**Background**

Shops with CNC lathes change turning tools many times a week. They need a static tool holder with a VDI 30 shank that carries one square-shank turning tool lengthwise, parallel to the holder's shank, in the right-hand form. The maker is a lathe-tooling works selling 3,000 a year.

**Goals**

- Take 20 mm and 16 mm square tools. The top of either lies level with the shank axis, and its side face 17 mm from that axis, as the standard sets.
- Hold a tip 30 mm ahead of the holder against 4 kN of main cutting force downwards and 1.5 kN of feed force, along the tool or to either side.
- Let one setter change tools with a hand key and no more than 150 N on it. Nothing may drop into the chips, and at least 2 mm must be free above the tool while it is loaded.
- Let the setter trim the tool's angle by 1 degree.
- Bring the turret's coolant, at 10 bar and at least 10 l/min, onto a tip 30 mm ahead of the holder and up to 42 mm sideways from the shank axis.

**Constraints**

- Shank to ISO 10889-1: 30 h6 x 55, 27 over the flat, 90 degree teeth at a pitch of 4, first gap 11.7 from the turret face.
- The turret's coolant pin needs a 14 mm hole, 25 mm from the axis, 30 degrees from straight down, away from the tool. The turret bore has a 1 x 45 degree mouth, to be closed against chips and coolant.
- Room, not counting the tool: 80 mm ahead of the turret face, 40 to each side of the axis, 32 above, 42 below. At 35 mm out on the side away from the tool, neighbours leave only 27 above and 30 below, widening inwards at 15 degrees.
- Mass under 2.2 kg, for quick indexing.
- Faces that locate the tool must resist denting by chips, in water-based coolant.
- Factory cost about €70. Dedicated tooling for the whole product may cost €15,000.

# The design

**What the tip does to the holder**

I put my datum where the shank axis meets the turret face: x forward, y towards the tool, z up. The standard gives me the tool's stop face at y 17 and, for a 20 mm tool, a floor at z -20. I make the head 70 mm long, so a tip 30 mm ahead is at x 100.

If the shank carried the main force alone, its root would see 4,000 N x 100 mm = 400 N m. On the 28.4 mm diameter left by a seal groove that is about 180 MPa. In use the rear face shares this.

**A slot open at the side**

A closed window round the tool would be the stiffest seat. But a 20 mm tool reaches y 37 and the room ends at y 40, which leaves a 3 mm outer wall. So the slot is open at the side, and the web behind it takes all the bending.

That web runs from y -7 to y 17, 24 mm thick. Two clamp screws at up to 22.5 kN each, 20.5 mm from its middle, bend it with 923 N m. Through the two side-screw holes 58 mm of length remains, so bending gives 166 MPa and direct pull 32, about 200 MPa together. A 12 mm web would see about 530 MPa, near the yield of the steel's core, before counting the slot's small corner radii. The jaws, 19 mm thick above and 18 below, see about 110 MPa at their roots.

The full 70 mm width is useful only at the rear, where the head seats on the turret face round the coolant port. I keep it as a 25 mm flange and narrow the rest to a 42 mm nose. Full width to the front would add about 0.5 kg and bring the holder to 2.3 kg, over the limit. A 15 degree bevel on top of the flange and a 15 degree slope underneath clear the neighbouring stations.

**Two tool heights, one plate position**

A 4 mm shim lifts a 16 mm tool so that its top lies at z 0, like that of a 20 mm tool on the bare floor. Loose packing would fall out, so two M3 screws hold the shim from below. Their tips stay 0.6 mm under its top.

Clamping with bare screws is cheapest, but a turning tip drags the tool. At 22.5 kN, friction of 0.12 and a mean radius of 2.3 mm on the standard 7 mm flat point, that is about 6.3 N m on a tool just set. I put a 6 mm pressure plate between. The point presses on it with about 585 MPa, which hardened C45 bears. The slot is 29 mm high: 20 of tool, 6 of plate and 3 of free lift.

The plate hangs on an M4 x 18 cap screw that slides in the upper jaw, with a spring under its head. The spring is coiled from 0.5 mm stainless wire, with 5.8 mm outside diameter and six active coils, 16 mm free, at about 0.6 N/mm. With the plate up it is 12.5 mm long and lifts with 2.1 N against 0.5 N of plate and screw. After 7.5 mm of travel the screw head lands on a ledge, with the spring at 5 mm and solid at 4. Play round the screw, 0.4 mm at the hole and 0.5 at the head over 18 mm, lets the plate tilt nearly 3 degrees, so either clamp screw may lead.

**How hard a hand can clamp**

A 5 mm hexagon key with a 225 mm handle and 120 N on it gives 27 N m. On an M10 screw, force is torque over K times diameter: about 14.2 kN at K 0.19 and 22.5 kN oiled at K 0.12. A feed force away from the stop face needs 13.5 kN at the front screw. M8 takes a 4 mm key, which bears about 15 N m, and that gives only 10 kN dry. Oil would bring it to 16, but coolant washes oil off. So I use two M10 x 16 set screws, 42 mm apart. With a tool clamped, 13 mm of each is in the jaw.

For the angle, two M6 screws come through the web, 34 mm apart. One degree needs one of them 0.6 mm further out than the other, just over half a turn. I buy them with a nylon patch so that they keep their setting.

**Coolant round the corner**

An outside pipe would catch chips. One slanting drilling from port to nozzle would lie about 50 degrees off both bores, too steep for a drill to reach in through either. Three straight 5 mm drillings do it: up the flange, across, then forward. Two M6 plugs close the outer ends.

The outlet is a 7 mm ball with an M4 thread, whose 3.3 mm core passes about 14 l/min at 10 bar (0.6 x 8.6 mm² x 45 m/s). The turns in the drillings bring that to an estimated 12. Drillings of 3 mm, narrower than the jet itself, would bring it below 10.

The upper front face is set back 10 mm, which puts the ball's centre at x 59, y 11, z 16. The farthest tip is then 41 mm ahead and 35 mm off line, or 40 degrees. The ball swivels 45.

The ball snaps into an acetal seat pressed into a plain bore. The seat's collar grips the ball, and the bore round the collar stops it opening far enough to let go.

**Where the tooling money goes**

A sawn block of the overall size, 70 x 66 x 125, weighs 4.5 kg, and most of it would become chips. At 3,000 a year and €70, I spend the tooling money on a forging die. The forging needs draft, round corners and stock on every face. It is turned, milled from five sides and drilled.

The steel is 20MnCr5, case-hardened to about 58 HRC: a hard skin for tool seat and teeth over a tough core. The upper jaw is masked from the carbon so that the M10 threads stay soft and can be punched. Shank, rear face, teeth and tool seat are ground, and the body is blackened. An undercut at the foot of the stop face, 4.2 high and 0.8 deep, gives the wheel its run-out and clears a sharp tool edge. It ends 0.2 above the shim, so it also serves the 16 mm tool.

Plate and shim are sawn from C45 flat bar and hardened. Both stop 1 mm short of the turret face so that only the body seats there. The nozzle seat is turned from rod, since a mould would compete with the die for the same €15,000. The ball is turned from 303 stainless. Screws, plugs and the 28.3 x 1.78 O-ring are bought. The ring sits at the shank's root and closes the mouth of the turret bore.

**Putting it together**

The body is washed and its drillings blown through. The plugs go in with sealant. The ball is snapped into its seat while the collar is still free to open, and the seat is pressed in flush. Then come the side screws and the shim. The plate is held under the roof, the spring dropped in, and the M4 screw run in with thread locker until it tightens in the run-out of the plate's thread. The clamp screws follow, and the top of each thread is punched shut above them, so that they can't be backed out. The O-ring is last.

**Against the brief**

- Tool sizes, height and side position: met as drawn; each holder is checked in a master bore.
- Main force: met for the grip, not yet shown for strength. The tip tries to lever the tool up with 120 N m; the screws resist with about 1,140 at the lowest clamping force. Peak stress and fatigue at the slot's 0.5 mm corners, with oiled clamp screws, must still be worked out; if they are too high, the corners need larger radii.
- Feed force along the tool: met, with 6.8 kN of friction at the lowest clamping force. Towards the stop face: met, even with the tool set off on the side screws, where 72 N m about the front one meets about 150 of friction.
- Feed force away from the stop face: to be tested. At the lowest clamping force, 14.2 kN a screw, the front screw's share is 3.25 kN against 3.41 of friction (2 x 0.12 x 14.2). That leaves only 5% to spare, on an assumed friction of 0.12, so the grip must be tested on a wet tool before release.
- Key force: met, 120 N. Free height: met, 3 mm. Nothing loose: met between tools of one size; missed between sizes, when the shim and its two M3 screws come off. I ask the buyer whether the size may be changed at the bench, with the holder out of the turret. The clamp screws stay in, stopped by the punched tops of their threads. Angle trim: met.
- Coolant reach: met with the bare jet. A straight M4 tube meets the lip at 38 degrees, so it can't be aimed at this farthest tip.
- Flow, and tightness at 10 bar: to be tested. Coolant pushes the seat with about 80 N; I estimate that the relaxed press fit holds 200.
- Shank, coolant pin and bore mouth: met as drawn.
- Room: met, at 70 ahead, 35.2 and 35 to the sides, 28 above and 38 below, with the bevel and slope inside the neighbours' lines.
- Mass: met, about 1.8 kg.
- Denting and corrosion: to be tested. Blackening protects only while it is oiled, and coolant washes the oil off. If the tool seat rusts in the test, it needs a plated finish instead.
- Cost and tooling: not costed. Before release, the whole holder must be priced against €70 and the die, with any fixtures, against €15,000. The forged blank, the sawn strips and the turned seat serve them.

One weakness stays open: the plate hangs on one small screw. Tightening on an empty slot, beyond an estimated 5 N m or 22 N on the long key, bends the plate or breaks that screw. The ledge is a stop for fingers only. I ask the buyer whether a rule to tighten only on a tool will do; if not, the plate needs a stop that bears the clamp screws' full force.

design.py (build123d, millimetres) builds the pieces and their assembly, and ends with product, the parts list, where each made piece names the folder of its shop programs. Its other words: bodies: what moves as one, the first standing still; joins: how the copies of a body hold; joints: a tree, each at 0 in the pose drawn; holds_by: the pair that keeps a setting, or hand, or load; stops: copies that meet at the end of a range; followers: pushed along until they touch; springs: their two ends; order: each copy with the way it comes from, and how far; show: about six seconds of the product at work; stands: false if it is held, hung or bolted down; mounted: what a wall, door or bench holds; comes_out: pulls right out; part_of: the larger machine; yearly: how many are made in a year; spec: the ratings, loads, sizes and flows of such a product.

FILE: design.py
"""VDI 30 lathe tool holder, form C1 (lengthwise, right hand), DIN 69880 / ISO 10889."""
from math import cos, radians, sin, sqrt, tan

from build123d import *


# The body's origin is where the shank's axis meets the rear face: x to the front, y to the slot, z up.

# Head
HEAD_L, HALF_W, TOP, BOTTOM = 70, 35, 28, -38
FLANGE_L, NOSE_Y, NOSE_R = 25, -7, 1
JAW_L, STEP_Z, STEP_R = 60, -3, 0.5
TAPER, BEVEL_Y, SLOPE_Y = 15, -28.5, 4  # bevel and sloping underside clear the neighbours in the turret
EDGE = 0.5

# Tool slot, ISO 10889-4: a 20 mm square shank on the floor, or a 16 mm one on the shim
WALL_Y, FLOOR_Z, ROOF_Z, SLOT_R = 17, -20, 9, 0.5
RELIEF_H, RELIEF_DEPTH = 4.2, 0.8  # undercut at the foot of the back wall, for the tool's edge and the grinding wheel

# Shank, VDI 30 to ISO 10889-1: 30 h6 x 55, 27 over the flat, 90 degree teeth at a pitch of 4
SHANK_D, SHANK_L, SHANK_CHAMFER, OVER_FLAT = 30, 55, 1, 27
FLAT_X = -7  # end of the flat
TEETH, TOOTH_PITCH, TOOTH_X, TOOTH_DEPTH, ROOT_R = 9, 4, -11.7, 1.8, 0.75
GROOVE_D, GROOVE_W, GROOVE_R = 28.4, 2.8, 0.8  # O-ring groove and grinding relief
RING_BORE, RING_CORD = 28.3, 1.78  # the VDI 30 shank's ring; it fills 85% of the room in a turret bore with a 1 x 45 mouth
CENTRE_D, CENTRE_MOUTH, CENTRE_DEPTH = 1.6, 3.35, 3.5  # centre hole DIN 332 A
TAIL_D, TAIL_MOUTH, TAIL_DEPTH = 2.5, 5.3, 6  # centre hole DIN 332 A in the shank

# Coolant
PORT_D, PORT_DEPTH, PORT_R, PORT_ANGLE = 14, 12, 25, 30  # VDI 30 hole over the turret's coolant pin
DUCT_D, OVERRUN, DRILL_POINT = 5, 2, 118  # drillings
DUCT_X, RISER_Y, NOZZLE_Y, NOZZLE_Z = 9, -14, 11, 16
PLUG_D, PLUG_MOUTH, PLUG_SUNK = 6, 7.5, 1  # ISO 4026 M6
PLUG_L, PLUG_THREAD = 6, 9
SEAT_D, SEAT_MOUTH, BALL_D, BALL_L, BALL_SUNK, OUTLET_D, OUTLET_MOUTH = 10, 10.4, 7, 4.5, 1, 4, 4.4
SEAT_L, LAND_D, LAND_LEAD, LEAD_D = 12, 10.1, 0.7, 9.6  # the pressed land holds and seals; an M4 screw in the ball draws the nozzle out
COLLAR_D, COLLAR_L = 9.9, 4  # the collar springs round the ball, and the bore keeps it from letting go
SEAT_THROAT, BALL_GRIP = 6, 0.08  # the ball snaps in from the front, against a solid cup
SWIVEL = 45  # reaches the tip of a 20 mm tool 25 out; the aiming pin meets the lip here, the bare ball has no stop

# Clamp
SCREW_Y, CLAMP_SPAN = 25.5, 42
CLAMP_D, CLAMP_PITCH, CLAMP_L, CLAMP_MOUTH = 10, 1.5, 16, 11  # ISO 4026 M10; the top of the thread is punched shut once the screw is in
STRIP_W, STRIP_EDGE, PLAY = 18, 0.4, 0.2  # plate and shim
PLATE_T, SHIM_T = 6, 4
STROKE = 7.5  # then the retaining screw's head lands on a ledge above the spring's pocket
REAR_GAP = 1  # plate and shim keep off the turret's face
GROOVES, GROOVE_PITCH, RIB_GAP, RIB_H = 6, 0.8, 0.4, 0.25  # across the plate's front end
CAP_D, CAP_CLEAR, CAP_BORE, CAP_MOUTH, PLATE_MOUTH = 4, 4.8, 8, 8.5, 4.4  # retaining screw, ISO 4762 M4; its play lets the plate tilt 3 degrees
RETAINER_L, ENGAGED, PLATE_THREAD, PLATE_CORE = 18, 4, 5.1, 3.3  # the plate isn't tapped through: the screw tightens in the thread's run-out
POCKET_D, SPRING_Z = 6.1, 10.5
SPRING_D, SPRING_WIRE, SPRING_COILS, SPRING_FREE = 5.8, 0.5, 6, 16
SHIM_SCREW_D, SHIM_CLEAR, SHIM_BORE, SHIM_BORE_MOUTH, SHIM_MOUTH = 3, 3.4, 6, 6.8, 3.2  # ISO 4762 M3
SHIM_SPAN, SHIM_SCREW_L, SHIM_TIP_SUNK = 40, 10, 0.6

# Side screws set the tool off the back wall
SIDE_SPAN, SIDE_Z, KEYWAY_D, KEYWAY_MOUTH = 34, -8, 6.8, 8.2
SIDE_D, SIDE_PITCH, SIDE_L, SIDE_THREAD, SIDE_MOUTH = 6, 1, 16, 12, 6.6

BEVEL_Z = TOP - (BEVEL_Y + HALF_W) * tan(radians(TAPER))
SLOPE_Z = BOTTOM + (SLOPE_Y + HALF_W) * tan(radians(TAPER))
FLAT_Z = OVER_FLAT - SHANK_D / 2
TOOTH_XS = [TOOTH_X - k * TOOTH_PITCH for k in range(TEETH)]
PORT_Y, PORT_Z = -PORT_R * sin(radians(PORT_ANGLE)), -PORT_R * cos(radians(PORT_ANGLE))
RAMP_X = -GROOVE_W - (SHANK_D - GROOVE_D) / 2
PLATE_L, SHIM_L = JAW_L - REAR_GAP, HEAD_L - REAR_GAP
PLATE_X, HOLE_Y = JAW_L / 2, SCREW_Y - WALL_Y - PLAY
CLAMP_XS = [PLATE_X + side * CLAMP_SPAN / 2 for side in (-1, 1)]
SHIM_XS = [(HEAD_L + side * SHIM_SPAN) / 2 for side in (-1, 1)]
SIDE_HOLES = [((HEAD_L - SIDE_SPAN) / 2, -HALF_W), ((HEAD_L + SIDE_SPAN) / 2, NOSE_Y)]
RETAINER_Z = ROOF_Z - ENGAGED + RETAINER_L
LEDGE_Z = RETAINER_Z - STROKE
SHIM_SCREW_Z = FLOOR_Z + SHIM_T - SHIM_TIP_SUNK - SHIM_SCREW_L
SPRING_L = RETAINER_Z - SPRING_Z
SEAT_OUTSIDE = [(COLLAR_D, 0), (COLLAR_D, LAND_LEAD - COLLAR_L), (LAND_D, -COLLAR_L), (LAND_D, LAND_LEAD - SEAT_L), (LEAD_D, -SEAT_L)]
SOCKET_R = (BALL_D - BALL_GRIP) / 2
LIP_R, THROAT_Z = sqrt(SOCKET_R**2 - BALL_SUNK**2), -BALL_SUNK - sqrt(SOCKET_R**2 - (SEAT_THROAT / 2) ** 2)


def facing(point, normal):
    """A place on a face, its z pointing out of the metal."""
    return Plane(point, z_dir=normal).location


TOP_PLUG = facing((DUCT_X, RISER_Y, TOP), (0, 0, 1))
SIDE_PLUG = facing((DUCT_X, -HALF_W, NOZZLE_Z), (0, -1, 0))
NOZZLE = facing((JAW_L, NOZZLE_Y, NOZZLE_Z), (1, 0, 0))


def drilling(d, depth):
    """The room of a coolant drilling, with the drill's point."""
    r = d / 2
    with BuildPart() as room:
        with BuildSketch(Plane.XZ):
            Polygon((0, 0), (0, -depth - r / tan(radians(DRILL_POINT / 2))), (r, -depth), (r, 0), align=None)
        revolve(axis=Axis.Z)
    return room.part


def is_broken(edge, head):
    """All of the head's sharp edges are chamfered, except at the slot's rear mouth, which is deburred by hand."""
    middle = edge.position_at(0.5)
    first, second = (face.normal_at(middle) for face in head.faces() if edge in face.edges())
    slot_mouth = middle.X < EDGE and WALL_Y - EDGE < middle.Y < HALF_W - EDGE and FLOOR_Z - EDGE < middle.Z < ROOF_Z + EDGE
    return first.get_angle(second) > 2 * TAPER and not slot_mouth


def make_body():
    with BuildPart() as body:
        # Head: section with the tool slot, then the nose and the step
        with BuildSketch(Plane.YZ):
            Polygon((HALF_W, BOTTOM), (HALF_W, TOP), (BEVEL_Y, TOP), (-HALF_W, BEVEL_Z), (-HALF_W, SLOPE_Z), (SLOPE_Y, BOTTOM), align=None)
            with Locations((WALL_Y, FLOOR_Z)):
                RectangleRounded(HALF_W, ROOF_Z - FLOOR_Z, SLOT_R, align=Align.MIN, mode=Mode.SUBTRACT)
        extrude(amount=HEAD_L)
        with BuildSketch(), Locations((FLANGE_L, NOSE_Y)):
            RectangleRounded(HEAD_L, HALF_W, NOSE_R, align=(Align.MIN, Align.MAX))
        extrude(amount=HEAD_L, both=True, mode=Mode.SUBTRACT)
        with BuildSketch(Plane.XZ), Locations((JAW_L, STEP_Z)):
            RectangleRounded(HEAD_L, 2 * TOP, STEP_R, align=Align.MIN)
        extrude(amount=HEAD_L, both=True, mode=Mode.SUBTRACT)
        chamfer([edge for edge in body.edges() if is_broken(edge, body.part)], EDGE)
        with BuildSketch(Plane.YZ), Locations((WALL_Y - RELIEF_DEPTH, FLOOR_Z)):
            RectangleRounded(RELIEF_H, RELIEF_H, SLOT_R, align=Align.MIN)
        extrude(amount=HEAD_L, mode=Mode.SUBTRACT)

        # Shank with its O-ring groove, flat and teeth
        r = SHANK_D / 2
        with BuildSketch() as profile:
            Polygon((1, 0), (1, r + 1), (0, r + 1), (0, GROOVE_D / 2), (-GROOVE_W, GROOVE_D / 2), (RAMP_X, r),
                    (SHANK_CHAMFER - SHANK_L, r), (-SHANK_L, r - SHANK_CHAMFER), (-SHANK_L, 0), align=None)
            fillet(profile.vertices().filter_by_position(Axis.Y, GROOVE_D / 2 - 0.01, GROOVE_D / 2 + 0.01), GROOVE_R)
        revolve(axis=Axis.X)
        with BuildSketch(Plane.XZ):
            with Locations((FLAT_X, FLAT_Z)):
                RectangleRounded(SHANK_L, r, NOSE_R, align=(Align.MAX, Align.MIN))
            with Locations([Location((x, FLAT_Z - TOOTH_DEPTH), 45) for x in TOOTH_XS]):
                RectangleRounded(TOOTH_PITCH, TOOTH_PITCH, ROOT_R, align=Align.MIN)
        extrude(amount=r, both=True, mode=Mode.SUBTRACT)
        with Locations(facing((JAW_L, 0, 0), (1, 0, 0))):
            CounterSinkHole(CENTRE_D / 2, CENTRE_MOUTH / 2, CENTRE_DEPTH, 60)
        with Locations(facing((-SHANK_L, 0, 0), (-1, 0, 0))):
            CounterSinkHole(TAIL_D / 2, TAIL_MOUTH / 2, TAIL_DEPTH, 60)

        # Upper jaw: clamp threads; the retaining screw's counterbore, with the spring's pocket in its floor
        with Locations([(x, SCREW_Y, TOP) for x in CLAMP_XS]):
            CounterSinkHole(CLAMP_D / 2, CLAMP_MOUTH / 2, TOP, 90)
        with Locations((PLATE_X, SCREW_Y, TOP)):
            CounterSinkHole(CAP_BORE / 2, CAP_MOUTH / 2, TOP - LEDGE_Z, 90)
            Hole(POCKET_D / 2, TOP - SPRING_Z)
            Hole(CAP_CLEAR / 2, TOP)

        # Lower jaw: the shim's screws
        with Locations([facing((x, SCREW_Y, BOTTOM), (0, 0, -1)) for x in SHIM_XS]):
            CounterSinkHole(SHIM_BORE / 2, SHIM_BORE_MOUTH / 2, SHIM_SCREW_Z - BOTTOM, 90)
            Hole(SHIM_CLEAR / 2, -BOTTOM)

        # Side screws: a hole for the key, then the thread behind the back wall
        for x, y in SIDE_HOLES:
            with Locations(facing((x, y, SIDE_Z), (0, -1, 0))):
                CounterSinkHole(KEYWAY_D / 2, KEYWAY_MOUTH / 2, WALL_Y - SIDE_THREAD - y, 90)
            with Locations(facing((x, WALL_Y, SIDE_Z), (0, 1, 0))):
                CounterSinkHole(SIDE_D / 2, SIDE_MOUTH / 2, SIDE_L, 90)

        # Coolant: port, riser, cross drilling and the drilling to the nozzle
        with Locations(facing((0, PORT_Y, PORT_Z), (-1, 0, 0))):
            CounterSinkHole(PORT_D / 2, PORT_D / 2 + EDGE, PORT_DEPTH, 90)
            add(drilling(PORT_D, PORT_DEPTH), mode=Mode.SUBTRACT)
        for place, depth in ((TOP_PLUG, TOP - PORT_Z), (SIDE_PLUG, HALF_W + NOZZLE_Y + OVERRUN)):
            with Locations(place):
                CounterSinkHole(PLUG_D / 2, PLUG_MOUTH / 2, PLUG_THREAD, 90)
                add(drilling(DUCT_D, depth), mode=Mode.SUBTRACT)
        with Locations(NOZZLE):
            CounterSinkHole(SEAT_D / 2, SEAT_MOUTH / 2, SEAT_L, 90)
            add(drilling(DUCT_D, JAW_L - DUCT_X + OVERRUN), mode=Mode.SUBTRACT)
    return body.part


def make_pressure_plate():
    """Origin: the top face's rear corner at the back wall."""
    with BuildPart() as plate:
        Box(PLATE_L, STRIP_W, PLATE_T, align=(Align.MIN, Align.MIN, Align.MAX))
        chamfer(plate.edges().filter_by(Plane.XY), STRIP_EDGE)
        with BuildSketch(Plane.XZ), Locations((PLATE_L, -PLATE_T / 2)), GridLocations(0, GROOVE_PITCH, 1, GROOVES):
            Rectangle(2 * RIB_H, RIB_GAP)
        extrude(amount=-STRIP_W, mode=Mode.SUBTRACT)
        with Locations((PLATE_X - REAR_GAP, HOLE_Y)):
            CounterSinkHole(CAP_D / 2, PLATE_MOUTH / 2, PLATE_THREAD, 90)
            Hole(PLATE_CORE / 2)
    return plate.part


def make_shim():
    """Drawn upside down. Origin: the seating face's front corner at the back wall."""
    with BuildPart() as shim:
        Box(SHIM_L, STRIP_W, SHIM_T, align=(Align.MIN, Align.MIN, Align.MAX))
        chamfer(shim.edges().filter_by(Plane.XY), STRIP_EDGE)
        with Locations([(x, HOLE_Y) for x in SHIM_XS]):
            CounterSinkHole(SHIM_SCREW_D / 2, SHIM_MOUTH / 2, counter_sink_angle=90)
    return shim.part


def make_nozzle_seat():
    """Origin: the middle of the front face."""
    lip, throat = (LIP_R, 0), (SEAT_THROAT / 2, THROAT_Z)
    with BuildPart() as seat:
        with BuildSketch(Plane.XZ):
            with BuildLine():
                Polyline(lip, *[(d / 2, z) for d, z in SEAT_OUTSIDE], (SEAT_THROAT / 2, -SEAT_L), throat)
                ThreePointArc(throat, (SOCKET_R, -BALL_SUNK), lip)
            make_face()
        revolve(axis=Axis.Z)
    return seat.part


def make_nozzle_ball():
    """Origin: the centre. The M4 outlet takes an extension tube."""
    with BuildPart() as ball:
        Sphere(BALL_D / 2)
        Box(BALL_D, BALL_D, BALL_L, mode=Mode.INTERSECT)
        with Locations((0, 0, BALL_L / 2)):
            CounterSinkHole(OUTLET_D / 2, OUTLET_MOUTH / 2, counter_sink_angle=90)
    return ball.part


def make_return_spring():
    with BuildPart() as spring:
        with BuildSketch():
            Circle(SPRING_D / 2)
            Circle(SPRING_D / 2 - SPRING_WIRE, mode=Mode.SUBTRACT)
        extrude(amount=SPRING_L)
    return spring.part


def make_set_screw(d, length):
    """ISO 4026, flat point; its key is half its diameter."""
    with BuildPart() as screw:
        Cylinder(d / 2, length, align=(Align.CENTER, Align.CENTER, Align.MAX))
        chamfer(screw.edges().filter_by(GeomType.CIRCLE), 0.6)
        with BuildSketch():
            RegularPolygon(d / 4, 6, major_radius=False)
        extrude(amount=-d / 2, mode=Mode.SUBTRACT)
    return screw.part


def make_cap_screw(d, length):
    """ISO 4762."""
    head_d, key = {3: (5.5, 2.5), 4: (7, 3)}[d]
    with BuildPart() as screw:
        Cylinder(head_d / 2, d, align=(Align.CENTER, Align.CENTER, Align.MIN))
        Cylinder(d / 2, length, align=(Align.CENTER, Align.CENTER, Align.MAX))
        rims = screw.edges().filter_by(GeomType.CIRCLE).sort_by(Axis.Z)
        chamfer([rims[0], rims[-1]], d / 10)
        with BuildSketch(Plane.XY.offset(d)):
            RegularPolygon(key / 2, 6, major_radius=False)
        extrude(amount=-0.55 * d, mode=Mode.SUBTRACT)
    return screw.part


def make_o_ring():
    with BuildPart() as ring:
        Torus((RING_BORE + RING_CORD) / 2, RING_CORD / 2)
    return ring.part


if __name__ == "__main__":
    up = Pos(0, 0, -BOTTOM)
    clamp_screw, side_screw, plug = make_set_screw(CLAMP_D, CLAMP_L), make_set_screw(SIDE_D, SIDE_L), make_set_screw(PLUG_D, PLUG_L)
    shim_screw = make_cap_screw(SHIM_SCREW_D, SHIM_SCREW_L)
    assembly = Compound(children=[
        up * make_body(),  # Body-1
        up * Pos(REAR_GAP, WALL_Y + PLAY, ROOF_Z) * make_pressure_plate(),  # Pressure plate-1
        up * Pos(HEAD_L, WALL_Y + PLAY, FLOOR_Z) * Rot(0, 180, 0) * make_shim(),  # Shim-1
        up * NOZZLE * make_nozzle_seat(),  # Nozzle seat-1
        up * NOZZLE * Pos(0, 0, -BALL_SUNK) * make_nozzle_ball(),  # Nozzle ball-1
        up * Pos(PLATE_X, SCREW_Y, SPRING_Z) * make_return_spring(),  # Return spring-1
        up * Pos(PLATE_X, SCREW_Y, RETAINER_Z) * make_cap_screw(CAP_D, RETAINER_L),  # Retaining screw-1
        *[up * Pos(x, SCREW_Y, ROOF_Z + CLAMP_L) * clamp_screw for x in CLAMP_XS],  # Clamp screw
        *[up * facing((x, SCREW_Y, SHIM_SCREW_Z), (0, 0, -1)) * shim_screw for x in SHIM_XS],  # Shim screw
        *[up * facing((x, WALL_Y - SIDE_L, SIDE_Z), (0, -1, 0)) * side_screw for x, _ in SIDE_HOLES],  # Side screw
        *[up * place * Pos(0, 0, -PLUG_SUNK) * plug for place in (TOP_PLUG, SIDE_PLUG)],  # Coolant plug
        up * facing((-RING_CORD / 2, 0, 0), (1, 0, 0)) * make_o_ring(),  # O-ring-1
    ])


def at(x, y, z):
    """A point of the body in the product's frame."""
    return [x, y, z - BOTTOM]


BLACK = "blackened steel"
CUTTING_N, COOLANT_BAR = 4000, 10
TO_TOOL = 360 * (ROOF_Z - PLATE_T) / CLAMP_PITCH  # the plate comes down to the axis, where a tool's top lies
KEY_TORQUE = 27000  # N mm: 120 N on a 5 mm hexagon key with a 225 mm handle
CLAMP_N, OILED_N = 14200, 22500  # what that gives at a screw: at least, and with an oiled thread
product = {
    "name": "VDI 30 tool holder, form C1",
    "yearly": 3000,
    "part_of": "CNC lathe turret",
    "stands": False,
    "mounted": ["Body-1"],
    "pieces": {
        "Body": {"folder": "body", "material": "case-hardening steel 20MnCr5", "finish": BLACK},
        "Pressure plate": {"folder": "pressure_plate", "material": "steel C45", "finish": BLACK},
        "Shim": {"folder": "shim", "material": "steel C45", "finish": BLACK},
        "Nozzle seat": {"folder": "nozzle_seat", "material": "acetal (POM)", "finish": "#d2694a plastic"},
        "Nozzle ball": {"folder": "nozzle_ball", "material": "stainless steel 303", "finish": "polished stainless steel"},
        "Return spring": {"folder": "return_spring", "material": "stainless steel 304", "finish": "stainless steel"},
        "Retaining screw": {"bought": f"ISO4762 M{CAP_D}x{RETAINER_L}", "finish": BLACK},
        "Clamp screw": {"bought": f"ISO4026 M{CLAMP_D}x{CLAMP_L}", "finish": BLACK},
        "Shim screw": {"bought": f"ISO4762 M{SHIM_SCREW_D}x{SHIM_SCREW_L}", "finish": BLACK},
        "Side screw": {"bought": f"set screw ISO 4026 M{SIDE_D}x{SIDE_L} with nylon locking patch DIN 267-28", "material": "alloy steel 45H", "finish": BLACK,
                       "threads": [{"male": True, "d": SIDE_D, "pitch": SIDE_PITCH, "from": [0, 0, 0], "to": [0, 0, -SIDE_L]}]},
        "Coolant plug": {"bought": f"ISO4026 M{PLUG_D}x{PLUG_L}", "finish": BLACK},
        "O-ring": {"bought": f"ORING {RING_BORE}x{RING_CORD}", "material": "rubber NBR", "finish": "black rubber"},
    },
    "bodies": {
        "holder": ["Body-1"],  # with the shim, which is unscrewed for a 20 mm tool
        "plate": ["Pressure plate-1", "Retaining screw-1"],
        "ball": ["Nozzle ball-1"],  # snapped into its seat
        **{f"clamp screw {n}": [f"Clamp screw-{n}"] for n in (1, 2)},
        **{f"side screw {n}": [f"Side screw-{n}"] for n in (1, 2)},
    },
    "joins": [
        ["Nozzle seat-1", "Body-1", "press"],
        ["Retaining screw-1", "Pressure plate-1", "glue"],  # thread locker
        *[[f"Coolant plug-{n}", "Body-1", "glue"] for n in (1, 2)],  # thread sealant
    ],
    "joints": [
        *[{"name": f"clamp {n}", "type": "screw", "on": "holder", "moves": f"clamp screw {n}", "at": at(x, SCREW_Y, TOP), "axis": [0, 0, -1],
           "pitch": CLAMP_PITCH, "range": [-360 * (TOP - ROOF_Z) / CLAMP_PITCH, 360 * STROKE / CLAMP_PITCH], "comes_out": True} for n, x in enumerate(CLAMP_XS, 1)],  # until the thread is punched shut
        {"name": "plate", "type": "slide", "on": "holder", "moves": "plate", "at": at(PLATE_X, SCREW_Y, ROOF_Z), "axis": [0, 0, -1], "range": [0, STROKE]},
        *[{"name": f"side {n}", "type": "screw", "on": "holder", "moves": f"side screw {n}", "at": at(x, WALL_Y, SIDE_Z), "axis": [0, 1, 0],
           "pitch": SIDE_PITCH, "range": [-360 * SIDE_L / SIDE_PITCH, 360 * SIDE_L / SIDE_PITCH], "comes_out": True,
           "holds_by": [f"Side screw-{n}", "Body-1"]} for n, (x, _) in enumerate(SIDE_HOLES, 1)],
        {"name": "aim", "type": "ball", "on": "holder", "moves": "ball", "at": at(JAW_L - BALL_SUNK, NOZZLE_Y, NOZZLE_Z), "axis": [1, 0, 0],
         "range": [-SWIVEL, SWIVEL], "holds_by": ["Nozzle seat-1", "Nozzle ball-1"]},
    ],
    "stops": [
        {"joint": "plate", "at": 0, "between": ["Pressure plate-1", "Body-1"]},
        {"joint": "plate", "at": STROKE, "between": ["Retaining screw-1", "Body-1"]},  # saves the spring; the screws are tightened only on a tool
    ],
    "followers": [{"joint": "plate", "between": ["Pressure plate-1", "Clamp screw-1", "Clamp screw-2"], "toward": -1}],
    "springs": [{"copy": "Return spring-1", "from": ["holder", at(PLATE_X, SCREW_Y, SPRING_Z)], "to": ["plate", at(PLATE_X, SCREW_Y, RETAINER_Z)]}],
    "order": [
        {"put": ["Body-1"]},
        {"put": ["Coolant plug-1"], "from": [0, 0, 1], "travel": 15},
        {"put": ["Coolant plug-2"], "from": [0, -1, 0], "travel": 15},
        {"group": "nozzle", "steps": [{"put": ["Nozzle seat-1"]}, {"put": ["Nozzle ball-1"], "from": [1, 0, 0], "travel": 15}]},
        {"put": ["@nozzle"], "from": [1, 0, 0], "travel": 25},
        {"put": ["Side screw-1", "Side screw-2"], "from": [0, -1, 0], "travel": 60},
        {"put": ["Shim-1"], "from": [0, 1, 0], "travel": 25},
        {"put": ["Shim screw-1", "Shim screw-2"], "from": [0, 0, -1], "travel": 30},
        {"put": ["Pressure plate-1"], "from": [0, 1, 0], "travel": 25},
        {"put": ["Return spring-1"], "from": [0, 0, 1], "travel": 25},
        {"put": ["Retaining screw-1"], "from": [0, 0, 1], "travel": 30},
        {"put": ["Clamp screw-1", "Clamp screw-2"], "from": [0, 0, 1], "travel": 25},
        {"put": ["O-ring-1"], "from": [-1, 0, 0], "travel": 60},
    ],
    "show": [
        {"move": {"clamp 1": TO_TOOL, "clamp 2": TO_TOOL}, "seconds": 2},
        {"move": {"aim.tilt": SWIVEL}, "seconds": 0.7},
        {"move": {"aim.tilt": 0, "aim.lean": SWIVEL}, "seconds": 0.7},
        {"move": {"aim.lean": 0}, "seconds": 0.6},
        {"move": {"clamp 1": 0, "clamp 2": 0}, "seconds": 2},
    ],
    "spec": {
        "size": [HEAD_L + SHANK_L, HALF_W + WALL_Y + PLAY + STRIP_W, TOP - BOTTOM],
        "grams": 1800,
        "mates": [["Body-1", "VDI 30 holder"]],
        # The hand turns a key, not the bare screw
        "work": [{"drive": f"clamp {n}", "by": "hand", "out": "plate", "travel": STROKE, "newtons": CLAMP_N, "rated": KEY_TORQUE} for n in (1, 2)],
        "loads": [
            {"on": "Shim-1", "newtons": CUTTING_N, "way": [0, 0, -1], "at": at(HEAD_L - 2, SCREW_Y, FLOOR_Z + SHIM_T)},
            *[{"on": "Shim-1", "newtons": OILED_N, "way": [0, 0, -1], "at": at(x, SCREW_Y, FLOOR_Z + SHIM_T)} for x in CLAMP_XS],
            *[{"on": f"Clamp screw-{n}", "newtons": OILED_N, "way": [0, 0, 1], "at": at(x, SCREW_Y, ROOF_Z)} for n, x in enumerate(CLAMP_XS, 1)],
            {"in": "Body-1", "bar": COOLANT_BAR},
        ],
        "flows": [{"of": "coolant", "bar": COOLANT_BAR, "in": at(2, PORT_Y, PORT_Z), "out": at(JAW_L, NOZZLE_Y, NOZZLE_Z), "bore": 3}],
    },
}
